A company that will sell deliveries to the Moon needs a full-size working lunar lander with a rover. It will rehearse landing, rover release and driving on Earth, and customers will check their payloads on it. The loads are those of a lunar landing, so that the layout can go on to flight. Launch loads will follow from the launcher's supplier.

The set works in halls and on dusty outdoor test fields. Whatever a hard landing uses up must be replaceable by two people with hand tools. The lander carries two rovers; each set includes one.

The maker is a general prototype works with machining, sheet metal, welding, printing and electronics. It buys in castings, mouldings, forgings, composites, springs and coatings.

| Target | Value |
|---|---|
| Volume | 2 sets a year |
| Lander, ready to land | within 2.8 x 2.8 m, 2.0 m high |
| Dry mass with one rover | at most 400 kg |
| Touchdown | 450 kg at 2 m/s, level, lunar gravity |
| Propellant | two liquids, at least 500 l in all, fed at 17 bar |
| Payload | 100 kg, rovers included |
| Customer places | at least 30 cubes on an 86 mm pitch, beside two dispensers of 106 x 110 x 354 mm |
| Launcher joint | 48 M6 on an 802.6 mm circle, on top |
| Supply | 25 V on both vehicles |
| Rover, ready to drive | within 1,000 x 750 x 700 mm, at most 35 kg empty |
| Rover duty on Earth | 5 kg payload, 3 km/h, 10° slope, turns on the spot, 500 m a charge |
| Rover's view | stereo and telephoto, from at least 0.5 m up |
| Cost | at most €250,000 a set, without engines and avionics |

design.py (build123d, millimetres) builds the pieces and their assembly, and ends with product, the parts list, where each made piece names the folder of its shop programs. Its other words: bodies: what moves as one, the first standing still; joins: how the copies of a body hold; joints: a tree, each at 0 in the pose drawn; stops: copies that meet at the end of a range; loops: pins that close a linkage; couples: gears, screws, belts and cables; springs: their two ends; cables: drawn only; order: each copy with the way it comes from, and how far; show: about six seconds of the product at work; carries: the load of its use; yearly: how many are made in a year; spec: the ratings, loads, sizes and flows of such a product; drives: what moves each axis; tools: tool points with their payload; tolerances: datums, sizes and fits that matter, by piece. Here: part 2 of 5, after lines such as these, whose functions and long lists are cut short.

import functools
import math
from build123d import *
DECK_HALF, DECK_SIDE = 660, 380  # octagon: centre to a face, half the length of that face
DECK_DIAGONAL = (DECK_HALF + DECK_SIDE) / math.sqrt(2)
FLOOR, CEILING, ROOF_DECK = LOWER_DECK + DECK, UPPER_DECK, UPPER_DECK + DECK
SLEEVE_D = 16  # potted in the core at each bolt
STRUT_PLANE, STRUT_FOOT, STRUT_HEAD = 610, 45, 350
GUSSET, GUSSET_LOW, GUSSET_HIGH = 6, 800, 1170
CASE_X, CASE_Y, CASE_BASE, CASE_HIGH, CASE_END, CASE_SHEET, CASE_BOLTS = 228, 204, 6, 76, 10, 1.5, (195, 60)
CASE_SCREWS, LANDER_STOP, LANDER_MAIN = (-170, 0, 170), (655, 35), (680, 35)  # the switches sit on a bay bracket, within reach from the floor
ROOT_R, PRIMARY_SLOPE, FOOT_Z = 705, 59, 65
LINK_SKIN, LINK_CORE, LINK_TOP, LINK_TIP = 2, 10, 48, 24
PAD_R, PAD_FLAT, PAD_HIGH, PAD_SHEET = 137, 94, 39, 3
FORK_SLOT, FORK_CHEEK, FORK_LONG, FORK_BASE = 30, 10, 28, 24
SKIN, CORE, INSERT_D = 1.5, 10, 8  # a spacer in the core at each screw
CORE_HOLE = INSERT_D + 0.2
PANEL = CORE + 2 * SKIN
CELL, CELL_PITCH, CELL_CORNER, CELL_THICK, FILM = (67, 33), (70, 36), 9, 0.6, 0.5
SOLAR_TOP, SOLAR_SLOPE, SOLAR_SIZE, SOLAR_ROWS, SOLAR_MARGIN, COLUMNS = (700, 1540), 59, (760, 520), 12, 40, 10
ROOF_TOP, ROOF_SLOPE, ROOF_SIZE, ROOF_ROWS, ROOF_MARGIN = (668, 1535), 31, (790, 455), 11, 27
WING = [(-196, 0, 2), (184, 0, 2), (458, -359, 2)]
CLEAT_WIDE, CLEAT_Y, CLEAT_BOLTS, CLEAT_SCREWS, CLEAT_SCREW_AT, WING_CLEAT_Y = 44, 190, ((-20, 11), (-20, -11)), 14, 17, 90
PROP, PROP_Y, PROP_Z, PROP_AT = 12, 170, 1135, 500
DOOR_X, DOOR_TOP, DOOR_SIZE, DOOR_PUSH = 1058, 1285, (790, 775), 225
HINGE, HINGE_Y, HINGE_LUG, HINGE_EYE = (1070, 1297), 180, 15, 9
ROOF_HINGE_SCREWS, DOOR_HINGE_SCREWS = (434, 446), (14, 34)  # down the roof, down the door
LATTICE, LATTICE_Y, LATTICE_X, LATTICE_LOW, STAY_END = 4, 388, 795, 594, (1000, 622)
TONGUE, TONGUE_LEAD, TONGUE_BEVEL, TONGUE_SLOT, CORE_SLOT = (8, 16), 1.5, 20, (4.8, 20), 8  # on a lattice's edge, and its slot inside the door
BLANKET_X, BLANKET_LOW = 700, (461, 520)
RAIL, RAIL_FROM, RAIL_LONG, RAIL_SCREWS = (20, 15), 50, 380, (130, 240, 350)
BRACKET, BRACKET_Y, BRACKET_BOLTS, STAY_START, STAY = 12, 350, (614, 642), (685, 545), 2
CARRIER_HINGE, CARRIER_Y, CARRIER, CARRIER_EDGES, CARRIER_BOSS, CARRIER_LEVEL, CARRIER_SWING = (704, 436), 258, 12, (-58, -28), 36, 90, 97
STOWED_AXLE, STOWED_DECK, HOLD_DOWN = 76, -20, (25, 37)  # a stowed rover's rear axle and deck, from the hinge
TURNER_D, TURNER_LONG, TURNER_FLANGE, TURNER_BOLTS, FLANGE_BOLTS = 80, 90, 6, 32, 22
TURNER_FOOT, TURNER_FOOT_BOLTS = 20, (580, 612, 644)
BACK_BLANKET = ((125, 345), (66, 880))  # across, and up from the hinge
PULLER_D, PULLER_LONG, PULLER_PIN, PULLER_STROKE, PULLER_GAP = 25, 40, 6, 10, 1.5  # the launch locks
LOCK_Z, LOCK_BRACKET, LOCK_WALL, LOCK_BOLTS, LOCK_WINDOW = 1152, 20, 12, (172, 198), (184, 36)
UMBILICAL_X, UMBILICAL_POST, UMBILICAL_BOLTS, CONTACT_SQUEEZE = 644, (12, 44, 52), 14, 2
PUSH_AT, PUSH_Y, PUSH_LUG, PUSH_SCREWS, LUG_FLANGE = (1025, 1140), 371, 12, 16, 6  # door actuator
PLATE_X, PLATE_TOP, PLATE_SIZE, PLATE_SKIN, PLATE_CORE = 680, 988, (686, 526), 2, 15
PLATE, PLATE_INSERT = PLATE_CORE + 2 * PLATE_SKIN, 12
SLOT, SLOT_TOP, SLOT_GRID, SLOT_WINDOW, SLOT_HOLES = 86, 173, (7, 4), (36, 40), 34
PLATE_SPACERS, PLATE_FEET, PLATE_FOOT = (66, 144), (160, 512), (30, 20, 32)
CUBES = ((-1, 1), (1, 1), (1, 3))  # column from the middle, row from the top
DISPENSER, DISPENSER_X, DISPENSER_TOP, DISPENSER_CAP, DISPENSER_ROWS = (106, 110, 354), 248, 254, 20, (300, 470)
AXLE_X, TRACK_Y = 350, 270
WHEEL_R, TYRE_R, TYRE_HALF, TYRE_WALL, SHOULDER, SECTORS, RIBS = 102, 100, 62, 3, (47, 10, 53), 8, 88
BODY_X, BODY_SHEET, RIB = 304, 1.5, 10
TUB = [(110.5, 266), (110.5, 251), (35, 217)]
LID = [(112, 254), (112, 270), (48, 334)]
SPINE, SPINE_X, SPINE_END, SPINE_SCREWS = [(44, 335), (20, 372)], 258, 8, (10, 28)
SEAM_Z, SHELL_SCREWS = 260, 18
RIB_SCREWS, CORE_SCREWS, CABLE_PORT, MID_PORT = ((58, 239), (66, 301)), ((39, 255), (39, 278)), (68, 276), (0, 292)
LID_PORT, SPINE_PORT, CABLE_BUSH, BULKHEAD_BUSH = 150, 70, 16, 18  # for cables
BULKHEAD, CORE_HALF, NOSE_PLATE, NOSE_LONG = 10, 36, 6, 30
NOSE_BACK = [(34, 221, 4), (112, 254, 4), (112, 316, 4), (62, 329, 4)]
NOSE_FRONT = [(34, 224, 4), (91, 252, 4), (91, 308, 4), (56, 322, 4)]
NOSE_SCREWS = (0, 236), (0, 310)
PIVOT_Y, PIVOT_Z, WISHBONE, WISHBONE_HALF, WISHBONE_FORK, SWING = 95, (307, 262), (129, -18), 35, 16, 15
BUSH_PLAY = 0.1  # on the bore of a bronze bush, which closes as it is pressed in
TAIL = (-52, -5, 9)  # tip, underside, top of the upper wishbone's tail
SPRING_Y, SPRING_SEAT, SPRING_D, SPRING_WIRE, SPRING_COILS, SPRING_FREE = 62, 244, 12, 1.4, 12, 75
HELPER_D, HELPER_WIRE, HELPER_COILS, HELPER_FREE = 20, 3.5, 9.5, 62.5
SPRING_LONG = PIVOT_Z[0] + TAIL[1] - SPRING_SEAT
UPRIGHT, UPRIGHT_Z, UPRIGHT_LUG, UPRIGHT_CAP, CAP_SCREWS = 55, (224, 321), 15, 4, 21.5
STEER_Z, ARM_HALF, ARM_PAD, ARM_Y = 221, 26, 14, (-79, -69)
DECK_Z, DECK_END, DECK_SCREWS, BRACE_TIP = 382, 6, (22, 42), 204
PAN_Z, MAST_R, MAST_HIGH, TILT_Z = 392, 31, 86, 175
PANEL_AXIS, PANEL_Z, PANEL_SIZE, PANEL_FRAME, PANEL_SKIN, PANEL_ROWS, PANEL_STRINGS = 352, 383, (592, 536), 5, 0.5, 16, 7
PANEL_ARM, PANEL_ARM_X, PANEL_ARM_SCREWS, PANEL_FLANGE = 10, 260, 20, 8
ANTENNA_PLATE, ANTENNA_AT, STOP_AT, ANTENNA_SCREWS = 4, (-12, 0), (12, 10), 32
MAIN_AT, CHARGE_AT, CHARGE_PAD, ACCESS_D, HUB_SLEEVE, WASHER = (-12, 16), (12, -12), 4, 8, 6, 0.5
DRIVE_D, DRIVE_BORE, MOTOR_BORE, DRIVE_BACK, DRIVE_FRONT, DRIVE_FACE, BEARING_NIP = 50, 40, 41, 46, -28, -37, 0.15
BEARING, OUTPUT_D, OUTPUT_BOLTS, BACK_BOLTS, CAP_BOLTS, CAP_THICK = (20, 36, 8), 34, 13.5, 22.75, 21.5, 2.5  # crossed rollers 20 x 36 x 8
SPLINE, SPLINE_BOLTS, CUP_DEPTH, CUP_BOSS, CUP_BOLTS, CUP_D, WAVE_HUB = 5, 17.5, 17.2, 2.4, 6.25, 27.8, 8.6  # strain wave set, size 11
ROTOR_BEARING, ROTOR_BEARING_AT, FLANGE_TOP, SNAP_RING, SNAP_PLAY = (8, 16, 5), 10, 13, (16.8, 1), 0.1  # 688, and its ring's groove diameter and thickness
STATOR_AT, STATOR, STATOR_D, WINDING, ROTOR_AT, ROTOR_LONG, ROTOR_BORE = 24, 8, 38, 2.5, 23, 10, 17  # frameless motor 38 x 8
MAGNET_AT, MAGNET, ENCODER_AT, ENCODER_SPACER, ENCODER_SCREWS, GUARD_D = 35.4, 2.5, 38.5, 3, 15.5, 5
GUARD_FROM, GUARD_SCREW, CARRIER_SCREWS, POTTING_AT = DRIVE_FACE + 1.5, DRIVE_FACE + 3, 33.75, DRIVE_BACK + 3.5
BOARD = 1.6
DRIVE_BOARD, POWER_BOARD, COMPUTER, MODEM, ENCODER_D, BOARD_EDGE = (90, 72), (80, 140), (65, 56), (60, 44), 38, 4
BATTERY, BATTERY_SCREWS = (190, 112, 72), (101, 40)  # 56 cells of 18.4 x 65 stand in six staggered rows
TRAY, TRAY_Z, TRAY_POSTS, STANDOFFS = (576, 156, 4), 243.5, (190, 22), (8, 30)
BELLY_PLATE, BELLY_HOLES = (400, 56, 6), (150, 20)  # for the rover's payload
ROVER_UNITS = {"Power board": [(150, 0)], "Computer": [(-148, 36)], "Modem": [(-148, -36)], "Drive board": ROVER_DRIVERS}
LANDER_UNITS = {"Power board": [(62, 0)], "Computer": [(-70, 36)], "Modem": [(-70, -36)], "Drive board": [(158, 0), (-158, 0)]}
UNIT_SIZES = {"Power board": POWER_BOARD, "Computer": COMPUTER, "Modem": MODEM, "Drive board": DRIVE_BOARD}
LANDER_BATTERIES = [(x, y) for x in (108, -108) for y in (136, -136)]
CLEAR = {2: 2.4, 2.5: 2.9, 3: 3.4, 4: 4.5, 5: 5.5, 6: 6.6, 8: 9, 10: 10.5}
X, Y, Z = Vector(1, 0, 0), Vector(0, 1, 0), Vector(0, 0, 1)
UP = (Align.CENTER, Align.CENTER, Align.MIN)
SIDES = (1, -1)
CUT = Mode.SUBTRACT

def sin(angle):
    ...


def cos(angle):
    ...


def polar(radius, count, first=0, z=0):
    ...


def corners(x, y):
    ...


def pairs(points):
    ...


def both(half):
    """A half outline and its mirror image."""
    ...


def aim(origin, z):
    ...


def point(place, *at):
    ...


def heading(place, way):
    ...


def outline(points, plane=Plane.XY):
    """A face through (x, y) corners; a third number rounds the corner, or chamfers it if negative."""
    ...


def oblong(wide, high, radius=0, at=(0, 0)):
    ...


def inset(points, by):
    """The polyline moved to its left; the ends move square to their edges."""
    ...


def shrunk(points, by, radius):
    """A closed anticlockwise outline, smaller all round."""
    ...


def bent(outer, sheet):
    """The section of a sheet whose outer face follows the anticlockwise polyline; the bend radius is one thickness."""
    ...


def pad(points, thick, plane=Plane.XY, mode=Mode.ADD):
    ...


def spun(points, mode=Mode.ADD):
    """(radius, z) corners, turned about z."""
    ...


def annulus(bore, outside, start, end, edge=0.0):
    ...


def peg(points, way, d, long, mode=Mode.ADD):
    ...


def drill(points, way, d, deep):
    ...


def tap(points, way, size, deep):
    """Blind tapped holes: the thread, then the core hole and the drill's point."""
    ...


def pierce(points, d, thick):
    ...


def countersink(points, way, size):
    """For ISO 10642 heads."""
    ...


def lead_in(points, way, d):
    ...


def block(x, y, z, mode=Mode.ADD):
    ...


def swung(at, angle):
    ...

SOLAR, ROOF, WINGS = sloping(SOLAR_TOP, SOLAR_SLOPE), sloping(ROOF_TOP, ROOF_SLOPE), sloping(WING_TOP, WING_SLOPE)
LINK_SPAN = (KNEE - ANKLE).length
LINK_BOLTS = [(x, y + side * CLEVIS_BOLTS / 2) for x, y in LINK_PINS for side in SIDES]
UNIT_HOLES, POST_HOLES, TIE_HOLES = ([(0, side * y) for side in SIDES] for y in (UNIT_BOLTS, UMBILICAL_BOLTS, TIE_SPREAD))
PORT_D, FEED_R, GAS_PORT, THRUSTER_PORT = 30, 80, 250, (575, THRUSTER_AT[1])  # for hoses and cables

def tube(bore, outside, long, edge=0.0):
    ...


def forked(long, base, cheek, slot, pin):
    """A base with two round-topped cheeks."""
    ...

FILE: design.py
def link_layer(thick, bolt_d):
    tip = -LINK_SPAN - LINK_TIP
    with BuildPart() as layer:
        pad(both([(17, tip, 5), (22, -610, 900), (34, -440, 900), (56, -315, 600), (92, -190, 600), (153, -22, 60), (151, LINK_TOP, 34)]), thick)
        pad(both([(8, -442, 7), (26, -315, 400), (60, -190, 500), (116, -24, 30), (116, LINK_TOP - 32, 10)]), thick, mode=CUT)
        pierce(LINK_BOLTS, bolt_d, thick)
    return layer.part


def make_link_skin():
    return link_layer(LINK_SKIN, CLEAR[6])


def make_link_core():
    return link_layer(LINK_CORE, 12.2)


def make_link_sleeve():
    return tube(CLEAR[6], 12, LINK_CORE)


PAD_DISH = [(0, 0), (PAD_FLAT, 0), (PAD_R, PAD_HIGH)]


def make_footpad():
    inside = inset(PAD_DISH, PAD_SHEET)
    with BuildPart() as dish:
        spun([PAD_DISH[0], (*PAD_DISH[1], 20 + PAD_SHEET), PAD_DISH[2], inside[2], (*inside[1], 20), inside[0]])
    return dish.part


def make_pad_fork():
    pin = FOOT_Z - PAD_SHEET
    with BuildPart() as fork:
        forked(FORK_LONG, FORK_BASE, FORK_CHEEK, FORK_SLOT, pin)
        drill([(0, 0, pin)], -Y, CLEAR[10], FORK_SLOT)
        drill([(0, 0, pin)], Y, 10, FORK_SLOT)
    return fork.part


# ================================================================== lander: solar panels, roofs and wings
def hung(size, radius):
    return oblong(*size, radius, (0, -size[1] / 2))


def layer_of(points, thick, holes=(), d=CLEAR[4]):
    with BuildPart() as layer:
        pad(points, thick)
        if holes:
            pierce(holes, d, thick)
    return layer.part


CLEAT_HOLES = pairs([(CLEAT_Y + side * CLEAT_SCREWS, -CLEAT_SCREW_AT) for side in SIDES])
SOLAR_HOLES = CLEAT_HOLES + pairs([(PROP_Y, -PROP_AT)])
ROOF_HOLES = CLEAT_HOLES + pairs([(HINGE_Y - HINGE_LUG / 2, -down) for down in ROOF_HINGE_SCREWS])
PUSH_LUG_Y = PUSH_Y - 8 - PUSH_LUG / 2
DOOR_HINGE_HOLES = pairs([(HINGE_Y + HINGE_LUG / 2 + 0.5, -down) for down in DOOR_HINGE_SCREWS])
DOOR_PUSH_HOLES = [(PUSH_LUG_Y, PUSH_AT[1] - DOOR_TOP + side * PUSH_SCREWS) for side in SIDES]
CATCH_Y = LATTICE_Y - FILM - PULLER_LONG - PULLER_GAP - PUSH_LUG / 2
DOOR_CATCH_HOLES = pairs([(CATCH_Y, STAY_END[1] - DOOR_TOP + side * PUSH_SCREWS) for side in SIDES])
DOOR_LUG_HOLES = DOOR_PUSH_HOLES + DOOR_CATCH_HOLES  # from inside, into tapped inserts
DOOR_HOLES = DOOR_HINGE_HOLES + DOOR_LUG_HOLES
LEAD_HOLE = (0, -CLEAT_SCREW_AT)  # for the strings' leads


def make_solar_skin():
    return layer_of(hung(SOLAR_SIZE, -22), SKIN, SOLAR_HOLES + [LEAD_HOLE])


def make_solar_core():
    return layer_of(hung(SOLAR_SIZE, -22), CORE, SOLAR_HOLES + [LEAD_HOLE], CORE_HOLE)


def film(rows):
    """The white insulation under the cells."""
    return layer_of(oblong(COLUMNS * CELL_PITCH[0] + 10, rows * CELL_PITCH[1] + 8, -6, (0, -rows * CELL_PITCH[1] / 2)), FILM)


def make_solar_film():
    return film(SOLAR_ROWS)


def make_roof_film():
    return film(ROOF_ROWS)


def make_roof_skin():
    return layer_of(hung(ROOF_SIZE, 2), SKIN, ROOF_HOLES + [LEAD_HOLE])


def make_roof_core():
    return layer_of(hung(ROOF_SIZE, 2), CORE, ROOF_HOLES + [LEAD_HOLE], CORE_HOLE)


PATCH_LEAD, WING_HOLES = (172, -130), [(WING_CLEAT_Y + side * CLEAT_SCREWS, -CLEAT_SCREW_AT) for side in SIDES]


def make_wing_skin():
    return layer_of(WING, SKIN, WING_HOLES + [PATCH_LEAD])


def make_wing_core():
    return layer_of(WING, CORE, WING_HOLES + [PATCH_LEAD], CORE_HOLE)


def cleat(panel, edge, first, last):
    """Hangs under the upper deck's edge and carries the back of a sloping panel."""
    local = Pos(-edge, 0, -CEILING) * panel
    seat = [point(local, 0, -down, -PANEL) for down in (first, last)]
    with BuildPart() as part:
        pad([(-34, 0), (6, 0, 5.5), (seat[0].X, seat[0].Z, 1), (seat[1].X, seat[1].Z, 1), (seat[1].X - 10, -14, 3), (-34, -14, 3)], CLEAT_WIDE, Plane.XZ.offset(-CLEAT_WIDE / 2))
        drill([(x, y, 0) for x, y in CLEAT_BOLTS], -Z, 6, 14)
        tap([point(local, side * CLEAT_SCREWS, -CLEAT_SCREW_AT, -PANEL) for side in SIDES], heading(local, -Z), 4, 8.5)
    return part.part


def make_solar_cleat():
    return cleat(SOLAR, DECK_HALF, 2, 52)


def make_roof_cleat():
    return cleat(ROOF, DECK_HALF, 6, 60)


def make_wing_cleat():
    return cleat(WINGS, DECK_DIAGONAL, 2, 50)


def side_view(place, *at):
    spot = point(place, *at)
    return spot.X, spot.Z


def make_panel_prop():
    """From the gusset to the solar panel's lower edge."""
    x, under = STRUT_PLANE + GUSSET / 2, lambda down, deep: side_view(SOLAR, 0, -down, -PANEL - deep)
    with BuildPart() as prop:
        pad([(x, PROP_Z - 14), (*under(PROP_AT + 12, 20), 4), under(PROP_AT + 12, 0), under(PROP_AT - 16, 0), (*under(PROP_AT - 16, 12), 6), (x, PROP_Z + 14)], PROP)
        tap([(x, PROP_Z, PROP / 2)], X, 4, 12)
        tap([(*under(PROP_AT, 0), PROP / 2)], (-sin(SOLAR_SLOPE), -cos(SOLAR_SLOPE), 0), 4, 8.5)
    return prop.part


# ================================================================== lander: rover bays, drawn as (x, z)
def under_roof(x, below=0.0):
    return x, ROOF_TOP[1] - (x - ROOF_TOP[0]) * sin(ROOF_SLOPE) / cos(ROOF_SLOPE) - (PANEL + below) / cos(ROOF_SLOPE)


RAIL_HOLES = [side_view(ROOF, 0, -RAIL_FROM - down, -PANEL - RAIL[1] / 2) for down in RAIL_SCREWS]
DOOR_BACK = DOOR_X - PANEL


def make_door_skin():
    return layer_of(hung(DOOR_SIZE, 6), SKIN, DOOR_HINGE_HOLES)


def slotted_layer(thick, d, wide):
    """The slots take the lattices' tongues while the door is shut; the core's are wider toward its middle."""
    outer = LATTICE_Y + (LATTICE + TONGUE_SLOT[0]) / 2
    with BuildPart() as layer:
        add(layer_of(hung(DOOR_SIZE, 6), thick, DOOR_HOLES, d))
        for at in pairs([(outer - wide / 2, STAY_END[1] - DOOR_TOP)]):
            pad(oblong(wide, TONGUE_SLOT[1], 1, at), thick, mode=CUT)
    return layer.part


def make_door_liner():
    return slotted_layer(SKIN, CLEAR[4], TONGUE_SLOT[0])


def make_door_core():
    return slotted_layer(CORE, CORE_HOLE, CORE_SLOT)


def make_roof_hinge():
    on_roof = lambda down, up: side_view(ROOF, 0, -down, up)
    x, z = HINGE
    with BuildPart() as lug:
        pad([on_roof(ROOF_HINGE_SCREWS[0] - 6, 0), on_roof(ROOF_SIZE[1] + 1, 0), (x - HINGE_EYE, z - HINGE_EYE, 6), (x + HINGE_EYE, z - HINGE_EYE, 8), (x + HINGE_EYE, z + 6, 8), (*on_roof(ROOF_HINGE_SCREWS[0] - 6, 14), 4)], HINGE_LUG)
        pierce([HINGE], 6, HINGE_LUG)
        tap([(*on_roof(down, 0), HINGE_LUG / 2) for down in ROOF_HINGE_SCREWS], (sin(ROOF_SLOPE), cos(ROOF_SLOPE), 0), 4, 8.5)
    return lug.part


def make_door_hinge():
    x, z = HINGE
    low = DOOR_TOP - DOOR_HINGE_SCREWS[1] - 9
    with BuildPart() as lug:
        pad([(DOOR_X, low), (DOOR_X + 14, low, 5), (x + HINGE_EYE + 1, z + HINGE_EYE, 8), (x - HINGE_EYE, z + HINGE_EYE, 8), (x - HINGE_EYE, DOOR_TOP + 3), (DOOR_X, DOOR_TOP)], HINGE_LUG)
        pierce([HINGE], 8, HINGE_LUG)
        tap([(DOOR_X, DOOR_TOP - down, HINGE_LUG / 2) for down in DOOR_HINGE_SCREWS], X, 4, 8.5)
    return lug.part


def door_lug(at, bore):
    (x, z), seat = at, DOOR_BACK - LUG_FLANGE
    with BuildPart() as lug:
        pad([(DOOR_BACK, z - 24), (DOOR_BACK, z + 24), (seat, z + 24, 2), (seat, z + 10, 2), (x - 10, z + 10, 9), (x - 10, z - 10, 9), (seat, z - 10, 2), (seat, z - 24, 2)], PUSH_LUG)
        pierce([at], bore, PUSH_LUG)
        drill([(DOOR_BACK, z + side * PUSH_SCREWS, PUSH_LUG / 2) for side in SIDES], -X, CLEAR[4], LUG_FLANGE)
    return lug.part


def make_push_lug():
    return door_lug(PUSH_AT, 6)


def make_door_catch():
    """A pin from each side wall holds the door's lower end shut."""
    return door_lug(STAY_END, PULLER_PIN + 0.3)


TONGUE_TIP, TONGUE_LOW, TONGUE_HIGH = DOOR_BACK + TONGUE[0], STAY_END[1] - TONGUE[1] / 2, STAY_END[1] + TONGUE[1] / 2


def lattice_blank():
    tongue = [(DOOR_BACK, TONGUE_LOW), (TONGUE_TIP, TONGUE_LOW), (TONGUE_TIP, TONGUE_HIGH), (DOOR_BACK, TONGUE_HIGH)]
    with BuildPart() as lattice:
        pad([(*under_roof(LATTICE_X, 0.5), 2), (986, 612, 12), (DOOR_BACK, LATTICE_LOW, 3), *tongue, (*under_roof(DOOR_BACK, 0.5), 2)], LATTICE)
        for window in ([(866, 1326), (906, 1172), (1016, 1274)], [(1003, 1222), (908, 1130), (1003, 1036)], [(936, 1058), (1003, 770), (1003, 996)]):
            pad([(*corner, 8) for corner in window], LATTICE, mode=CUT)
        pierce(RAIL_HOLES, CLEAR[4], LATTICE)
        pierce([STAY_END], CLEAR[6], LATTICE)
    return lattice.part


def make_bay_lattice():
    """Its bevelled tongue enters the shut door, so that the wall can't swing out and draw its lock pin from the catch."""
    heel = TONGUE_TIP - TONGUE_LEAD * cos(TONGUE_BEVEL) / sin(TONGUE_BEVEL)
    with BuildPart() as lattice:
        add(lattice_blank())
        for face, land in ((0, TONGUE_LEAD), (LATTICE, LATTICE - TONGUE_LEAD)):
            pad([(heel, face), (TONGUE_TIP, face), (TONGUE_TIP, land)], TONGUE[1], Plane.XZ.offset(-TONGUE_HIGH), CUT)
    return lattice.part


def make_bay_blanket():
    with BuildPart() as blanket:
        pad([(BLANKET_X, BLANKET_LOW[0], 2), (880, BLANKET_LOW[0] + 12, 200), (DOOR_BACK - 1, BLANKET_LOW[1], 2), (*under_roof(DOOR_BACK - 1, 0.5), 2), (*under_roof(BLANKET_X, 0.5), 2)], FILM)
        pierce(RAIL_HOLES, CLEAR[4], FILM)
        pierce([STAY_END], CLEAR[6], FILM)
    return blanket.part


def make_bay_rail():
    with BuildPart() as rail:
        Box(*RAIL, RAIL_LONG, align=UP)
        drill([(RAIL[0] / 2, 0, down) for down in RAIL_SCREWS], -X, 4, RAIL[0])
    return rail.part


STAY_SPAN = math.dist(STAY_START, STAY_END)


def make_bay_stay():
    with BuildPart() as stay:
        pad(oblong(STAY_SPAN + 18, 16, 7, (STAY_SPAN / 2, 0)), STAY)
        for k in range(9):
            pad(oblong(22, 6, 2.5, (STAY_SPAN / 2 + 32 * (k - 4), 0)), STAY, mode=CUT)
        pierce([(0, 0), (STAY_SPAN, 0)], CLEAR[6], STAY)
    return stay.part


STAY_POST = LATTICE_Y + LATTICE - BRACKET_Y - BRACKET


def make_stay_post():
    return tube(CLEAR[6], 11.9, STAY_POST)


def make_bay_bracket():
    """Stands on the lower deck, with z = 0 there; carries the stay and the door actuator."""
    x, z = STAY_START[0], STAY_START[1] - FLOOR
    with BuildPart() as bracket:
        pad([(602, 0), (x + 16, 0, 12), (x + 16, z + 14, 12), (x - 14, z + 14, 10), (602, 28, 8)], BRACKET, Plane.XZ.offset(-BRACKET))
        drill([(x, 0, z)], Y, 6, BRACKET)
        drill([(along_, 0, up) for along_, up in (LANDER_STOP, LANDER_MAIN)], Y, 8, BRACKET)
        tap([(bolt, BRACKET / 2, 0) for bolt in BRACKET_BOLTS], Z, 6, 14)
    return bracket.part


TURNER_HOLES, FLANGE_HOLES = polar(TURNER_BOLTS, 6), polar(FLANGE_BOLTS, 6)
HOLD_DOWNS = (STOWED_AXLE, STOWED_AXLE + 2 * AXLE_X)
LOCK_X, LOCK_Y = CARRIER_HINGE[0] + sum(CARRIER_EDGES) / 2, CARRIER_Y - CARRIER / 2 - PULLER_GAP - PULLER_LONG
CONTACT_AT = (-CHARGE_AT[1], CARRIER_HINGE[1] + STOWED_AXLE - CHARGE_AT[0] - FLOOR)  # opposite a stowed rover's charging pad
CONTACT_LONG = CARRIER_HINGE[0] + STOWED_DECK - ANTENNA_PLATE - CHARGE_PAD + CONTACT_SQUEEZE - UMBILICAL_X - UMBILICAL_POST[0] / 2


def make_carrier_bracket():
    """Stands on the lower deck, with z = 0 there, and holds an actuator by its back beyond the deck's edge."""
    x, z, r, heel = CARRIER_HINGE[0], CARRIER_HINGE[1] - FLOOR, TURNER_D / 2, TURNER_FOOT_BOLTS[0] - 12
    with BuildPart() as bracket:
        pad([(heel, 0), (DECK_HALF - 6, 0), (DECK_HALF - 6, 7, 3.2), (x - r, 7, 3.2), (x - r, z - r, r - 1), (x + r, z - r, r - 1), (x + r, z + r, r - 1), (x - 20, z + r, 20), (DECK_HALF - 6, 44, 20), (heel, 24, 8)], TURNER_FOOT, Plane.XZ.offset(-TURNER_FOOT))
        drill([(x + a, 0, z + b) for a, b, _ in TURNER_HOLES], Y, CLEAR[5], TURNER_FOOT)
        tap([(bolt, TURNER_FOOT / 2, 0) for bolt in TURNER_FOOT_BOLTS], Z, 6, 14)
    return bracket.part


def make_carrier_arm():
    """Two of them carry a rover, nose up and wheels outward; its deck ends bear on the two lands. The origin is on the hinge."""
    (back, front), r, (rear, nose) = CARRIER_EDGES, CARRIER_BOSS, HOLD_DOWNS
    lands = [corner for z in (rear + 30, nose - 48) for corner in ((front, z - 8), (STOWED_DECK, z), (STOWED_DECK, z + 18), (front, z + 26))]
    with BuildPart() as arm:
        pad([(-r, -r, r - 1), (r, -r, r - 1), (r, r, r - 1), (-10, r, 10), (front, 54, 10), *lands, (front, nose + 18, 4), (back, nose + 18, 12), (back, 52, 20), (-r, 14, 20)], CARRIER)
        pierce(FLANGE_HOLES, CLEAR[6], CARRIER)
        pierce([(LOCK_X - CARRIER_HINGE[0], LOCK_Z - CARRIER_HINGE[1])], PULLER_PIN + 0.3, CARRIER)
        drill([(front, z, CARRIER / 2) for z in HOLD_DOWNS], -X, 6, front - back)  # M6; a key passes from behind to the release unit's stud
    return arm.part


def make_back_blanket():
    """Drawn as (across, up from the hinge), with holes for the launch lock and the key."""
    (inner, outer), (low, high), (start, wide), end = *BACK_BLANKET, LOCK_WINDOW, CARRIER_Y - CARRIER / 2
    with BuildPart() as blanket:
        pad(oblong(outer - inner, high - low, 6, ((inner + outer) / 2, (low + high) / 2)), FILM)
        pad(oblong(end - start, wide, 3, ((start + end) / 2, LOCK_Z - CARRIER_HINGE[1])), FILM, mode=CUT)
        pierce([(CARRIER_Y, z) for z in HOLD_DOWNS], 6, FILM)
    return blanket.part


def make_lock_bracket():
    """On the bay gusset; its pin puller ties the top of a carrier arm to the frame."""
    x, heel = STRUT_PLANE + GUSSET / 2, LOCK_BOLTS[0] - 10
    with BuildPart() as bracket:
        pad([(x, heel), (x + 16, heel, 3), (x + 34, LOCK_Y - LOCK_WALL, 4), (LOCK_X + PULLER_D / 2, LOCK_Y - LOCK_WALL, 2), (LOCK_X + PULLER_D / 2, LOCK_Y), (x, LOCK_Y)], LOCK_BRACKET)
        tap([(x, y, LOCK_BRACKET / 2) for y in LOCK_BOLTS], X, 6, 11.5)
        drill([(LOCK_X, LOCK_Y, LOCK_BRACKET / 2)], -Y, CLEAR[6], LOCK_WALL)
    return bracket.part


def make_umbilical_post():
    """Its spring contact feeds a stowed rover, and parts from it as the carrier swings."""
    thick, long, high = UMBILICAL_POST
    with BuildPart() as post:
        pad([(-long / 2, 0), (long / 2, 0), (long / 2, high, 8), (2, high, 8), (-long / 2, 24, 8)], thick, Plane.YZ.offset(-thick / 2))
        drill([(thick / 2, *CONTACT_AT)], -X, 8, thick)
        tap([(x, y, 0) for x, y in POST_HOLES], Z, 6, 14)
    return post.part


# ================================================================== lander: payload plates
SLOTS = [(SLOT * (column - SLOT_GRID[0] // 2), -SLOT_TOP - SLOT * row) for column in range(SLOT_GRID[0]) for row in range(SLOT_GRID[1])]
CUBE_SLOTS = [(SLOT * column, -SLOT_TOP - SLOT * row) for column, row in CUBES]
CUBE_SCREWS = [(x + side * SLOT_HOLES, y - side * SLOT_HOLES) for x, y in CUBE_SLOTS for side in SIDES]
DISPENSER_SCREWS = pairs([(DISPENSER_X + side * 15, -down) for side in SIDES for down in DISPENSER_ROWS])
SPACER_HOLES, FOOT_HOLES = pairs([(PLATE_SPACERS[0], -PLATE_SPACERS[1])]), pairs([(PLATE_FEET[0], -PLATE_FEET[1])])
# Customers' cubes keep clear of the spacers' bolts, and their inserts of the dispensers'
CUBE_PLACES = [(x, y) for x, y in SLOTS if all(max(abs(x - a), abs(y - b)) > SLOT / 2 for a, b in SPACER_HOLES)]
PLACE_HOLES = [[(x + side * SLOT_HOLES, y - side * SLOT_HOLES) for side in SIDES] for x, y in CUBE_PLACES]
PLACE_SCREWS = [hole for holes in PLACE_HOLES if all(math.dist(p, q) > PLATE_INSERT + 3 for p in holes for q in DISPENSER_SCREWS) for hole in holes]
SOCKET_X = 8


def payload_layer(thick, windows, clear=(CLEAR[4], CLEAR[6]), grid=()):
    with BuildPart() as layer:
        pad(hung(PLATE_SIZE, 10), thick)
        if windows:
            extrude([outline(oblong(*SLOT_WINDOW, 6, at)) for at in SLOTS], amount=thick, dir=Z, mode=CUT)
        else:
            pierce([(x - SOCKET_X, y) for x, y in SLOTS], 7, thick)  # for the sockets' leads
        pierce(sorted({*PLACE_SCREWS, *DISPENSER_SCREWS, *FOOT_HOLES, *grid}), clear[0], thick)
        pierce(SPACER_HOLES, clear[1], thick)
    return layer.part


def make_payload_face():
    grid = [(x + a, y + b) for x, y in SLOTS for a, b in corners(SLOT_HOLES, SLOT_HOLES)] + pairs([(245 + a, -30 + b) for a, b in corners(13, 12)])
    return payload_layer(PLATE_SKIN, True, grid=[p for p in grid if p in CUBE_SCREWS or all(math.dist(p, q) > 9 for q in DISPENSER_SCREWS + SPACER_HOLES)])


def make_payload_core():
    return payload_layer(PLATE_CORE, True, (PLATE_INSERT + 0.2,) * 2)


def make_payload_back():
    return payload_layer(PLATE_SKIN, False)


PLATE_SPACER = PLATE_X - PLATE - STRUT_PLANE - GUSSET / 2


def make_plate_spacer():
    return tube(CLEAR[6], SLEEVE_D, PLATE_SPACER)


def make_plate_foot():
    with BuildPart() as foot:
        Box(*PLATE_FOOT, align=UP)
        tap([(-5, 0, 0)], Z, 6, 14)
        tap([(PLATE_FOOT[0] / 2, 0, PLATE_TOP - PLATE_FEET[1] - FLOOR)], -X, 4, 8)
    return foot.part


CUBE, CUBE_WALL = SLOT - 1, 4


def make_cube_frame():
    """Open at the back, with a cross-braced window in each other face."""
    reach = CUBE / 2 - 9
    with BuildPart() as cube:
        Box(CUBE, CUBE, CUBE, align=UP)
        pad([p for k in range(4) for p in (swung((CUBE / 2 - CUBE_WALL, -26), 90 * k), swung((CUBE / 2 - CUBE_WALL, 26), 90 * k))], CUBE - CUBE_WALL, mode=CUT)
        for face in [Pos(0, 0, CUBE / 2) * turn for turn in (Location(), Rot(90, 0, 0), Rot(-90, 0, 0), Rot(0, 90, 0), Rot(0, -90, 0))]:
            for quarter in range(4):
                window = [(0, 4, 0.5), (reach - 4, reach, 0.5), (5, reach), (0, reach - 6, 3), (-5, reach), (4 - reach, reach, 0.5)]
                pad(window, CUBE_WALL + 0.5, Plane(face * Rot(0, 0, 90 * quarter) * Pos(0, 0, CUBE / 2 - CUBE_WALL - 0.5)), CUT)
        drill([(side * SLOT_HOLES, -side * SLOT_HOLES, 0) for side in SIDES], Z, 3.3, 15)
    return cube.part


def make_cube_core():
    half = CUBE / 2 - CUBE_WALL - 0.4
    with BuildPart() as core:
        pad([p for k in range(4) for p in (swung((half, -25.6), 90 * k), swung((half, 25.6), 90 * k))], CUBE - CUBE_WALL - 0.2)
        pad(oblong(2 * half - 6, 2 * half - 6, -14), CUBE - CUBE_WALL - 3, mode=CUT)
    return core.part


# ================================================================== lander: avionics case
def board_holes(size):
    return corners(size[0] / 2 - BOARD_EDGE, size[1] / 2 - BOARD_EDGE)


def unit_holes(units):
    return [(x + a, y + b) for name, spots in units.items() for x, y in spots for a, b in board_holes(UNIT_SIZES[name])]


CASE_END_SCREWS = [(side * (CASE_X - CASE_END / 2), y) for side in SIDES for y in CASE_SCREWS]
CASE_SECTION = [(CASE_Y, 0), (CASE_Y, CASE_HIGH + CASE_SHEET), (-CASE_Y, CASE_HIGH + CASE_SHEET), (-CASE_Y, 0)]


def make_case_base():
    with BuildPart() as base:
        pad(oblong(2 * CASE_X + 8, 2 * CASE_Y + 4, 3), CASE_BASE)
        pierce([(0, 0)], PORT_D, CASE_BASE)
        pierce(corners(*CASE_BOLTS), 6, CASE_BASE)
        pierce(unit_holes(LANDER_UNITS), 3, CASE_BASE)
        pierce([(x + a, y + b) for x, y in LANDER_BATTERIES for a, b in corners(*BATTERY_SCREWS)], 4, CASE_BASE)
        pierce(CASE_END_SCREWS, CLEAR[4], CASE_BASE)
        countersink([(x, y, 0) for x, y in CASE_END_SCREWS], Z, 4)
    return base.part


def make_case_end():
    with BuildPart() as end:
        pad(both([(CASE_Y - CASE_SHEET - 0.2, 0), (CASE_Y - CASE_SHEET - 0.2, CASE_HIGH, 3)]), CASE_END)
        tap([(y, 0, CASE_END / 2) for y in CASE_SCREWS], Y, 4, 8)
        tap([(y, CASE_HIGH, CASE_END / 2) for y in CASE_SCREWS], -Y, 4, 8)
    return end.part

def make_case_cover():
    with BuildPart() as cover:
        pad(bent(CASE_SECTION, CASE_SHEET), 2 * CASE_X + 8, Plane.YZ.offset(-CASE_X - 4))
        drill([(x, y, CASE_HIGH) for x, y in CASE_END_SCREWS], Z, CLEAR[4], CASE_SHEET)
    return cover.part


# ================================================================== drive cartridge of wheels, steering and pan
BEARING_TOP = DRIVE_FRONT + BEARING[2]
OUTPUT_HOLES, BACK_HOLES, CAP_HOLES = polar(OUTPUT_BOLTS, 6), polar(BACK_BOLTS, 4, 45), polar(CAP_BOLTS, 4, 45)
SPLINE_HOLES, CUP_HOLES = polar(SPLINE_BOLTS, 6), polar(CUP_BOLTS, 6)
ENCODER_HOLES, ENCODER_TOP, LEAD_AT = polar(ENCODER_SCREWS, 2), ENCODER_AT + ENCODER_SPACER + BOARD, (0, -15)
SEAL_SEAT, SEAL_LAND, SEAL_WIDE = 30, 23.5, 1.8
ROTOR_SHOULDER, GUARD_WAY = ROTOR_BEARING_AT + 2 * ROTOR_BEARING[2], Vector(cos(30), sin(30), 0)


def at_height(points, z):
    return [(p[0], p[1], z) for p in points]


def make_drive_housing():
    """The output bearing stands a little proud, so that the cap clamps its outer ring."""
    front, seat = DRIVE_FRONT + BEARING_NIP, DRIVE_BORE / 2 + 0.005
    with BuildPart() as housing:
        spun([(BEARING[1] / 2, front, -0.3), (DRIVE_D / 2, front, -0.3), (DRIVE_D / 2, DRIVE_BACK, -0.5), (MOTOR_BORE / 2, DRIVE_BACK, -0.5), (MOTOR_BORE / 2, STATOR_AT), (seat, STATOR_AT), (seat, 0), (15, 0), (15, BEARING_TOP), (BEARING[1] / 2, BEARING_TOP)])
        tap(at_height(CAP_HOLES, front), Z, 2.5, 6.5)
        tap(at_height(BACK_HOLES, DRIVE_BACK), -Z, 2.5, 7)
        tap(SPLINE_HOLES, -Z, 2.5, 6)
        for way in (-X, Y):  # one set screw clocks the encoder carrier, the other clamps it
            drill([(0, 0, CARRIER_SCREWS)], way, 3, DRIVE_D)
    return housing.part


def make_bearing_cap():
    with BuildPart() as cap:
        spun([(SEAL_SEAT / 2 - 2, -CAP_THICK), (DRIVE_D / 2 - 0.2, -CAP_THICK, -0.3), (DRIVE_D / 2 - 0.2, 0, -0.3), (SEAL_SEAT / 2, 0, -0.3), (SEAL_SEAT / 2, -SEAL_WIDE), (SEAL_SEAT / 2 - 2, -SEAL_WIDE)])  # its lip shuts the seal in
        drill(CAP_HOLES, -Z, CLEAR[2.5], CAP_THICK)
    return cap.part


def make_output_shaft():
    flange = DRIVE_FACE + 6
    with BuildPart() as shaft:
        spun([(GUARD_D / 2 + 0.025, DRIVE_FACE, -0.5), (OUTPUT_D / 2, DRIVE_FACE, -0.5), (OUTPUT_D / 2, flange), (SEAL_LAND / 2, flange), (SEAL_LAND / 2, DRIVE_FRONT), (BEARING[0] / 2 + 0.005, DRIVE_FRONT),
              (BEARING[0] / 2 + 0.005, BEARING_TOP - 0.1, -0.3), (3.495, BEARING_TOP - 0.1), (3.495, 2 - CUP_DEPTH), (GUARD_D / 2 + 0.025, 2 - CUP_DEPTH)])
        drill(at_height(OUTPUT_HOLES, DRIVE_FACE), Z, 3, 6)
        tap(at_height(CUP_HOLES, BEARING_TOP - 0.1), -Z, 2.5, 6.5)
        drill([(0, 0, GUARD_SCREW)], GUARD_WAY, 3, OUTPUT_D)  # set screw on the guard tube
    return shaft.part


def clamp_ring(outside, thick):
    with BuildPart() as ring:
        annulus(7.1, outside, 0, thick)
        pierce(CUP_HOLES, CLEAR[2.5], thick)
    return ring.part


def make_bearing_ring():
    """Clamps the output bearing's inner ring and carries the flexspline."""
    return clamp_ring(SEAL_LAND, -CUP_DEPTH - BEARING_TOP)


def make_cup_washer():
    return clamp_ring(17.5, 1)


def make_guard_tube():
    return tube(GUARD_D - 1, GUARD_D, ENCODER_AT - 0.5 - GUARD_FROM)


def make_motor_flange():
    """Holds the rotor's bearings between a shoulder and a snap ring."""
    top, seat, (groove, ring) = ROTOR_AT - 0.5, ROTOR_BEARING[1] / 2 - 0.005, SNAP_RING
    with BuildPart() as flange:
        spun([(14.5, SPLINE), (DRIVE_BORE / 2, SPLINE, -0.3), (DRIVE_BORE / 2, FLANGE_TOP, -0.3), (10.5, FLANGE_TOP), (10.5, top, -0.3), (seat, top, -0.3), (seat, ROTOR_BEARING_AT), (7, ROTOR_BEARING_AT), (7, 8), (14.5, 8)])
        drill([(0, 0, ROTOR_SHOULDER)], Z, groove, ring + SNAP_PLAY)
        drill(at_height(SPLINE_HOLES, SPLINE), Z, CLEAR[2.5], FLANGE_TOP - SPLINE)
    return flange.part


def make_rotor_shaft():
    seat, bore, end = ROTOR_BEARING[0] / 2 + 0.004, GUARD_D / 2 + 0.2, ROTOR_AT + ROTOR_LONG
    with BuildPart() as shaft:
        spun([(bore, 0), (3.51, 0, -0.3), (3.51, WAVE_HUB), (seat, WAVE_HUB, -0.2), (seat, ROTOR_SHOULDER), (5, ROTOR_SHOULDER), (5, ROTOR_AT), (ROTOR_BORE / 2 - 0.02, ROTOR_AT, -0.3), (ROTOR_BORE / 2 - 0.02, end), (9.5, end), (9.5, end + 1.5), (bore, end + 1.5)])
    return shaft.part


def make_encoder_carrier():
    """The stator is bonded in its skirt, and comes out with it."""
    outside, seat, under = MOTOR_BORE / 2 - 0.015, STATOR_D / 2 + 0.02, ENCODER_AT - 3
    with BuildPart() as carrier:
        spun([(seat, STATOR_AT, -0.3), (outside, STATOR_AT), (outside, ENCODER_AT, -0.3), (11, ENCODER_AT), (11, under), (18, under), (18, STATOR_AT + STATOR), (seat, STATOR_AT + STATOR)])
        drill(at_height(ENCODER_HOLES, ENCODER_AT), -Z, 2, 3)
        drill([(*LEAD_AT, ENCODER_AT)], -Z, 4.5, 3)
        drill([(0, 0, CARRIER_SCREWS)], -X, 3.1, MOTOR_BORE)
    return carrier.part


def make_encoder_board():
    with BuildPart() as board:
        annulus(6, ENCODER_D, 0, BOARD)
        pierce(ENCODER_HOLES, 2.2, BOARD)
        pierce([LEAD_AT], 4.5, BOARD)
    return board.part


# ================================================================== rover: wheel and corner (x along the pins, y outward)
HUB_Z = ARM_Y[1] + DRIVE_BACK - DRIVE_FACE  # the drive's output face, from the wheel's middle


def tyre(inward):
    """The crown and the shoulder, as (radius, z), so far under the tread."""
    return [(TYRE_R - inward, 0), (TYRE_R - inward, TYRE_HALF - 11 - 0.77 * inward, SHOULDER[2] - inward)]


def wheel_half(outside, inside):
    wall, side = TYRE_WALL, TYRE_HALF
    with BuildPart() as hollow:
        spun([*tyre(wall), (59, side - wall - 0.4, 1), *inside])
        for sector in range(SECTORS):
            pad([swung(p, (sector + 0.5) * 360 / SECTORS) for p in oblong(40, 12 + 2 * wall, at=(49, 0))], 40, Plane.XY.offset(38 - wall), CUT)
    with BuildPart() as relief:
        spun([(67, 0), *tyre(-2.5), (67, side + 0.5)])
        extrude([outline([swung(p, (sector + 0.5) * 360 / SECTORS) for p in ((68, -10), (97, -16), (97, 16), (68, 10), (68, 6.5), (91, 11), (91, -11), (68, -6.5))]) for sector in range(SECTORS)], amount=side + 2, dir=Z, mode=Mode.INTERSECT)
    with BuildPart() as half:
        spun([*tyre(0), (57, side, 2), *outside])
        add(relief.part)
        add(hollow.part, mode=CUT)
        for sector in range(SECTORS):
            pad([swung(p, (sector + 0.5) * 360 / SECTORS) for p in oblong(37, 12, at=(47.5, 0))], 40, Plane.XY.offset(38), CUT)
        ribs = []
        for rib in range(RIBS):
            step = min(rib % (RIBS // SECTORS), -rib % (RIBS // SECTORS))
            ribs.append(Solid.make_box(3, 3.6, (20, 20, 17)[step] if step < 3 else 13).moved(Rot(0, 0, 360 * rib / RIBS) * Pos(WHEEL_R - 3.02, -1.8, 0)))
        add(ribs)
        dimples = []
        for row, count in enumerate((5, 4, 3, 2, 1)):
            angle = 21 + 7.5 * row
            radius, z = SHOULDER[0] + SHOULDER[2] * cos(angle), SHOULDER[1] + SHOULDER[2] * sin(angle)
            for turn in [360 * sector / SECTORS + 3.9 * (k - (count - 1) / 2) for sector in range(SECTORS) for k in range(count)]:
                dimples.append(Solid.make_cylinder(2.1, 3).moved(Rot(0, 0, turn) * aim((radius, 0, z), (cos(angle), 0, sin(angle))) * Pos(0, 0, -1.5)))
        add(dimples, mode=CUT)
    return half.part


def make_outer_wheel():
    hub = HUB_Z + 12
    with BuildPart() as wheel:
        add(wheel_half([(29, hub), (9, hub), (7, hub + 3), (0, hub + 3), (0, 0)], [(31, hub - 2), (31, HUB_Z - 1), (0, HUB_Z - 1), (0, 0)]))
        spun([(TYRE_R - TYRE_WALL - 2.2, -7), (TYRE_R - TYRE_WALL - 0.1, -7, -0.5), (TYRE_R - TYRE_WALL - 0.1, 0), (TYRE_R - 1, 0), (TYRE_R - 1, 7), (TYRE_R - TYRE_WALL - 2.2, 3)])  # lap for the inner half
        drill([(0, 0, HUB_Z - 1)], Z, OUTPUT_D + 0.2, 1)
        drill(at_height(OUTPUT_HOLES, HUB_Z), Z, HUB_SLEEVE + 0.2, HUB_SLEEVE)  # metal sleeves take the screws' load off the nylon
        drill(at_height(OUTPUT_HOLES, HUB_Z + HUB_SLEEVE), Z, 7.6, 10)
    return wheel.part


def make_inner_wheel():
    """Its collar makes a labyrinth with the drive housing."""
    collar = DRIVE_D / 2 + 0.8
    with BuildPart() as wheel:
        add(wheel_half([(33, 33), (0, 33), (0, 0)], [(35, 31), (35, 22), (0, 22), (0, 0)]))
        drill([(0, 0, 0)], Z, 2 * collar, TYRE_HALF)
    return wheel.part


HUB_DROP = WHEEL_R - STEER_Z


def make_wheel_arm():
    """The origin is on the steering drive's output face; window and groove carry the wheel's cable."""
    outer, inner = ARM_Y
    with BuildPart() as arm:
        pad([(ARM_HALF, 1), (-36, 1, 14), (outer, -27, 12), (outer, HUB_DROP - ARM_HALF), (inner, HUB_DROP - ARM_HALF), (inner, -36, 9), (-33, -ARM_PAD, 12), (ARM_HALF, -ARM_PAD)], 2 * ARM_HALF, Plane.YZ.offset(-ARM_HALF))
        block((-ARM_HALF, ARM_HALF), (0, ARM_HALF), (-ARM_PAD, 1), CUT)
        block((-ARM_HALF, ARM_HALF), (outer, inner), (HUB_DROP - ARM_HALF, HUB_DROP), CUT)
        peg([(0, 0, 1)], -Z, 2 * ARM_HALF, ARM_PAD + 1)
        peg([(0, outer, HUB_DROP)], Y, 2 * ARM_HALF, inner - outer)
        drill([(0, 0, 1)], -Z, OUTPUT_D + 0.1, 1)
        pad(oblong(22, 90, 6.5, (0, -25)), 56, Plane.XZ.offset(23), CUT)
        pad(oblong(7, 34, 3.2, (0, -13.5)), ARM_PAD + 2, Plane.XY.offset(-ARM_PAD - 1), CUT)
        block((-4, 4), (outer, outer + 6), (HUB_DROP, -60), CUT)
        drill([(0, outer, HUB_DROP)], Y, 32, inner - outer)
        drill([(x, outer, HUB_DROP + z) for x, z, _ in BACK_HOLES], Y, CLEAR[2.5], inner - outer)
        drill(OUTPUT_HOLES, -Z, CLEAR[3], ARM_PAD)
        countersink(at_height(OUTPUT_HOLES, -ARM_PAD), Z, 3)
    return arm.part


def make_hub_cap():
    with BuildPart() as cap:
        Cylinder(19, 1.5, align=UP)
    return cap.part


LUG_Y = PIVOT_Y + WISHBONE[0] - TRACK_Y
PIN_Z = [z + WISHBONE[1] for z in PIVOT_Z]
STEER_BACK = STEER_Z - DRIVE_FACE + DRIVE_BACK
CABLE_Z, HOLD_DOWN_AT = UPRIGHT_Z[1] - 7, (0, CARRIER_Y - TRACK_Y)


def make_upright():
    """The steering housing; the origin is on the floor under its axis."""
    low, high, half = *UPRIGHT_Z, UPRIGHT / 2
    with BuildPart() as upright:
        pad(oblong(UPRIGHT, UPRIGHT, 6), high - low, Plane.XY.offset(low))
        pad(both([(UPRIGHT_LUG, LUG_Y - 11, 2), (UPRIGHT_LUG, -half, 6.4), (half - 6, -half), (half - 6, 1 - half)]), PIN_Z[0] - PIN_Z[1] + 22, Plane.XY.offset(PIN_Z[1] - 11))
        drill([(0, 0, low)], Z, DRIVE_D + 0.1, STEER_BACK - low)
        drill([(0, 0, high)], -Z, DRIVE_D + 1, high - STEER_BACK - 3)
        drill([(0, 0, high)], -Z, 36, high - low)
        drill(at_height(BACK_HOLES, STEER_BACK), Z, CLEAR[2.5], 3)
        tap(at_height(corners(CAP_SCREWS, CAP_SCREWS), high), -Z, 3, 7)
        drill([(-UPRIGHT_LUG, LUG_Y, z) for z in PIN_Z], X, 7.97, 2 * UPRIGHT_LUG)
        lead_in([(UPRIGHT_LUG, LUG_Y, z) for z in PIN_Z], -X, 7.97)
        drill([(0, -half, CABLE_Z)], Y, 9, 6)
    return upright.part


def make_upright_cap():
    with BuildPart() as cap:
        pad(oblong(UPRIGHT + 1, UPRIGHT + 1, 6.5), UPRIGHT_CAP)
        pierce([HOLD_DOWN_AT], 4, UPRIGHT_CAP)  # for the lander's hold-down; a set screw plugs it
        pierce(corners(CAP_SCREWS, CAP_SCREWS), CLEAR[3], UPRIGHT_CAP)
        countersink(at_height(corners(CAP_SCREWS, CAP_SCREWS), UPRIGHT_CAP), -Z, 3)
    return cap.part


def wishbone(inner_end):
    """The origin is the inner pivot."""
    y, z = WISHBONE
    with BuildPart() as arm:
        pad([(y - 22, z, 20), (y + 3.2, z - 18, 12.5), (y + 18, z + 3.2, 12.5), (y - 9, z + 22, 40), *inner_end], 2 * WISHBONE_HALF, Plane.YZ.offset(-WISHBONE_HALF))
        fillet([edge for face in arm.faces().filter_by(Axis.X) for edge in face.edges()], 3)
        pad(oblong(2 * WISHBONE_FORK, 72, 6.5, (0, y)), 60, Plane.XY.offset(-40), CUT)
        pad(oblong(54, 66, 8, (0, 50)), 60, Plane.XY.offset(-40), CUT)
        drill([(-WISHBONE_HALF, 0, 0), (-WISHBONE_HALF, y, z)], X, 10, 2 * WISHBONE_HALF)
    return arm.part


def make_lower_wishbone():
    return wishbone([(-13, 13, 12.5), (-13, -13, 12.5)])


def make_upper_wishbone():
    tip, under, top = TAIL
    with BuildPart() as arm:
        add(wishbone([(-4, 13, 30), (-22, top, 30), (tip, top), (tip, under), (-14, under, 8.5), (-8, -13, 10)]))
        drill([(0, SPRING_Y - PIVOT_Y, under)], Z, 5, top - under)  # the spring's peg
    return arm.part


def make_pivot_bush():
    bore = (8 + BUSH_PLAY) / 2
    with BuildPart() as bush:
        spun([(bore, -0.9), (7, -0.9), (7, 0), (5.02, 0), (5.02, 10, -0.3), (bore, 10)])
    return bush.part


def make_suspension_spring():  # 2.7 N/mm; drawn as the room that its coils take
    """Carries the rover on the Moon, 17 mm higher than here, with 16 mm of droop left and 5.5 N on a wheel at the end of it."""
    return tube(SPRING_D - 2 * SPRING_WIRE, SPRING_D, SPRING_LONG)


def make_helper_spring():  # 35 N/mm; drawn likewise
    """Stands round the soft spring; it comes in on bumps, and under the rover's weight on Earth."""
    return tube(HELPER_D - 2 * HELPER_WIRE, HELPER_D, SPRING_LONG)


# ================================================================== rover: axles, drawn as (y, z)
PAN_BACK = PAN_Z + DRIVE_FACE - DRIVE_BACK
PAN_CLAMPS = (PAN_BACK + 6, PAN_BACK + 16)
AXLE_POCKET, POCKET_DEEP = [(29, 339), (63, 339), (47, 369), (29, 369)], 54  # from behind
PIVOTS = pairs([(PIVOT_Y, z) for z in PIVOT_Z])
DROOP_STOP, BUMP_STOP = PIVOT_Z[0] + swung((TAIL[0], TAIL[2]), -SWING)[1], PIVOT_Z[0] + swung(TAIL[:2], SWING)[1]


def make_axle_block():
    """Carries the springs and their stops; its top is the pedestal of the pan drive."""
    with BuildPart() as axle:
        pad(both([(34, 221, 4), (72, 236, 2), (72, SPRING_SEAT, 1), (47.5, SPRING_SEAT, 4.2), (47.5, BUMP_STOP), (34, BUMP_STOP, 4.2), (34, DROOP_STOP, 4.2), (72, DROOP_STOP, 1), (72, 346, 4), (53, DECK_Z, 4)]), 2 * CORE_HALF, Plane.YZ.offset(-CORE_HALF))
        pad(both([(22, 230, 6), (29, 250, 6), (29, PAN_BACK - 6, 6)]), 2 * CORE_HALF, Plane.YZ.offset(-CORE_HALF), CUT)
        for x in (CORE_HALF - 6, -CORE_HALF):
            pad(both([(65, 338, 5), (47, 372, 5)]), 6, Plane.YZ.offset(x), CUT)
        for side in SIDES:
            pad([(side * y, z, 6.2) for y, z in AXLE_POCKET], POCKET_DEEP, Plane.YZ.offset(-CORE_HALF), CUT)
        drill([(0, 0, DECK_Z)], -Z, DRIVE_D + 0.1, DECK_Z - PAN_BACK)
        drill([(0, 0, DECK_Z)], -Z, 32, DECK_Z - PAN_BACK + 7)
        drill([(CORE_HALF, 0, z) for z in PAN_CLAMPS], -X, 5, CORE_HALF)  # set screws on the drive's housing
        for side in SIDES:
            tap([(side * CORE_HALF, y, z) for y, z in pairs(CORE_SCREWS)], X * -side, 5, 12)
        tap(at_height(corners(*DECK_SCREWS), DECK_Z), -Z, 4, 7.5)
        drill([(0, y, SPRING_SEAT) for y, in pairs([(SPRING_Y,)])], -Z, 6, 20)  # the springs' pegs
    return axle.part


def make_bulkhead():
    with BuildPart() as plate:
        pad(both([(36, 215, 4), (114, 250, 4), (114, 308, 6), (222, 366, 4), (222, DECK_Z), (186, DECK_Z), (186, 366, 5), (98, 320, 8), (53, DECK_Z, 3)]), BULKHEAD)
        for window in (oblong(56, 48, 8, (0, 250)), both([(50, 312, 5), (50, 340, 8), (36, 371, 5)])):
            pad(window, BULKHEAD, mode=CUT)
        pierce(PIVOTS, 7.97, BULKHEAD)
        lead_in(at_height(PIVOTS, BULKHEAD), -Z, 7.97)
        pierce(pairs(CORE_SCREWS), CLEAR[5], BULKHEAD)
        pierce(pairs(RIB_SCREWS), 4, BULKHEAD)
        pierce(pairs([CABLE_PORT]) + [MID_PORT], BULKHEAD_BUSH, BULKHEAD)
        tap([(y, DECK_Z, BULKHEAD / 2) for y, in pairs([(BRACE_TIP,)])], -Y, 4, 7.5)
    return plate.part


def make_nose_plate():
    with BuildPart() as plate:
        pad(both(NOSE_BACK), NOSE_PLATE)
        for window in (oblong(58, 56, 8, (0, 273)), oblong(30, 52, 6, (66, 284)), oblong(30, 52, 6, (-66, 284))):
            pad(window, NOSE_PLATE, mode=CUT)
        pierce(PIVOTS, 8.02, NOSE_PLATE)
        pierce(pairs(CORE_SCREWS), CLEAR[5], NOSE_PLATE)
        pierce(NOSE_SCREWS, 3, NOSE_PLATE)
    return plate.part


def make_nose():
    back, front = both(NOSE_BACK), both(NOSE_FRONT)
    with BuildPart() as nose:
        loft([outline(back), outline(front, Plane.XY.offset(NOSE_LONG))], ruled=True)
        loft([outline(shrunk(back, 3, 2)), outline(shrunk(front, 1, 2), Plane.XY.offset(NOSE_LONG - 7))], ruled=True, mode=CUT)
        peg(at_height(NOSE_SCREWS, 0), Z, 11, NOSE_LONG - 5)
        pad(shrunk(front, 2.5, 3), 3, Plane.XY.offset(NOSE_LONG - 3), CUT)
        pierce(NOSE_SCREWS, CLEAR[3], NOSE_LONG)
        drill(at_height(NOSE_SCREWS, 6), Z, 6.5, NOSE_LONG)
    return nose.part


def make_nose_trim():
    with BuildPart() as trim:
        pad(shrunk(both(NOSE_FRONT), 2.8, 3), 2)
        pad(shrunk(both(NOSE_FRONT), 7.5, 2), 2, mode=CUT)
    return trim.part


def make_nose_panel():
    return layer_of(shrunk(both(NOSE_FRONT), 7.8, 2), 3)


BRACE_X = BODY_X + BULKHEAD / 2 - AXLE_X
DECK_HOLES = corners(*DECK_SCREWS) + [(BRACE_X, side * BRACE_TIP) for side in SIDES]
ANTENNA_HOLES = [(0, side * ANTENNA_SCREWS) for side in SIDES]


def make_deck_end():
    half, start = PANEL_SIZE[1] / 2, PANEL_SIZE[0] / 2 + 3 - AXLE_X
    with BuildPart() as deck:
        pad([(y, x, r) for x, y, r in both([(half, start, 2), (half, start + 22, 8), (150, 22, 400), (50, 52, 60)])], DECK_END)
        pierce([(0, 0)], DRIVE_D + 1, DECK_END)
        pierce(DECK_HOLES, CLEAR[4], DECK_END)
        countersink(at_height(DECK_HOLES, DECK_END), -Z, 4)
        pierce(ANTENNA_HOLES, 3, DECK_END)
    return deck.part


def make_antenna_plate():
    with BuildPart() as plate:
        pad(oblong(58, 2 * ANTENNA_SCREWS + 10, 26), ANTENNA_PLATE)
        pierce(ANTENNA_HOLES, CLEAR[3], ANTENNA_PLATE)
        pierce([ANTENNA_AT], 6, ANTENNA_PLATE)
        pierce([STOP_AT, MAIN_AT, CHARGE_AT], 8, ANTENNA_PLATE)
    return plate.part


# ================================================================== rover: body and solar panel
TUB_SECTION, LID_SECTION, SPINE_SECTION = both(TUB)[::-1], both(LID), both(SPINE)
RIB_X = BODY_X - RIB / 2
SEAM_SCREWS = [(x, side * LID[0][0], SEAM_Z) for x in (RIB_X, -RIB_X) for side in SIDES]
SPINE_END_X = SPINE_X - SPINE_END / 2
BELLY, BACK = TUB[-1][1], LID[-1][1]
PANEL_HOLES = corners(PANEL_ARM_X + PANEL_ARM / 2, PANEL_ARM_SCREWS)


def shell(section, half):
    pad(bent(section, BODY_SHEET), 2 * half, Plane.YZ.offset(-half))


def seam_holes():
    for x, y, z in SEAM_SCREWS:
        drill([(x, y, z)], (0, -y, 0), CLEAR[3], 4)


def make_body_tub():
    """Eight screws let it down, with tray, battery and boards, while the lid holds the axles."""
    with BuildPart() as tub:
        shell(TUB_SECTION, BODY_X)
        seam_holes()
        drill(at_height(corners(RIB_X, SHELL_SCREWS), BELLY), Z, CLEAR[3], BODY_SHEET)
        drill(at_height(corners(*TRAY_POSTS), BELLY), Z, CLEAR[4], BODY_SHEET)
    return tub.part


def make_body_lid():
    with BuildPart() as lid:
        shell(LID_SECTION, BODY_X)
        seam_holes()
        drill(at_height(corners(RIB_X, SHELL_SCREWS) + corners(SPINE_END_X, SPINE_SCREWS[1]), BACK), -Z, CLEAR[3], BODY_SHEET)
        drill([(LID_PORT, 0, BACK)], -Z, CABLE_BUSH, BODY_SHEET)
        drill(at_height(PANEL_HOLES, BACK), -Z, ACCESS_D, BODY_SHEET)  # a driver reaches the panel's screws through these
    return lid.part


def make_body_rib():
    tub, lid = inset(TUB_SECTION, BODY_SHEET), inset(LID_SECTION, BODY_SHEET)
    side, slope = tub[-1][0], lid[1]
    with BuildPart() as rib:
        pad(both([(*tub[3], 2), (*tub[4], 2), (side, slope[1] + slope[0] - side - 0.3, 2), (lid[2][0] - 0.3, lid[2][1], 2)]), RIB)
        pad(both([(24, 229, 4), (44, 246, 5), (86, 256, 5), (86, 280, 5), (54, 292, 5), (42, 321, 4)]), RIB, mode=CUT)
        pierce(pairs(RIB_SCREWS), CLEAR[4], RIB)
        for way in SIDES:
            tap([(way * side, SEAM_Z, RIB / 2)], X * -way, 3, 8)
        drill([(y, BELLY + BODY_SHEET, RIB / 2) for y in (SHELL_SCREWS, -SHELL_SCREWS)], Y, 3, 12)
        drill([(y, BACK - BODY_SHEET, RIB / 2) for y in (SHELL_SCREWS, -SHELL_SCREWS)], -Y, 3, 12)
    return rib.part


def make_equipment_tray():
    with BuildPart() as tray:
        pad(oblong(*TRAY[:2], 6), TRAY[2])
        for name, spots in ROVER_UNITS.items():
            extrude([outline(oblong(UNIT_SIZES[name][0] - 18, UNIT_SIZES[name][1] - 8, 6, at)) for at in spots], amount=TRAY[2], dir=Z, mode=CUT)
        extrude([outline(oblong(84, 52, 8, at)) for at in corners(46, 30)], amount=TRAY[2], dir=Z, mode=CUT)
        pierce(unit_holes(ROVER_UNITS), 3, TRAY[2])
        pierce(corners(*BATTERY_SCREWS), 4, TRAY[2])
        pierce(corners(*TRAY_POSTS), CLEAR[4], TRAY[2])
    return tray.part


def make_belly_plate():
    """Hangs under the tub on the tray's screws; the payload is screwed to it from below."""
    with BuildPart() as plate:
        pad(oblong(*BELLY_PLATE[:2], 6), BELLY_PLATE[2])
        pierce(corners(*TRAY_POSTS), CLEAR[4], BELLY_PLATE[2])
        pierce(corners(*BELLY_HOLES), 4, BELLY_PLATE[2])
    return plate.part


def make_body_spine():
    with BuildPart() as spine:
        shell(SPINE_SECTION, SPINE_X)
        drill(at_height(corners(SPINE_END_X, SPINE_SCREWS[0]), SPINE[1][1]), -Z, CLEAR[3], BODY_SHEET)
        drill([(SPINE_PORT, 0, SPINE[1][1])], -Z, CABLE_BUSH, BODY_SHEET)
    return spine.part
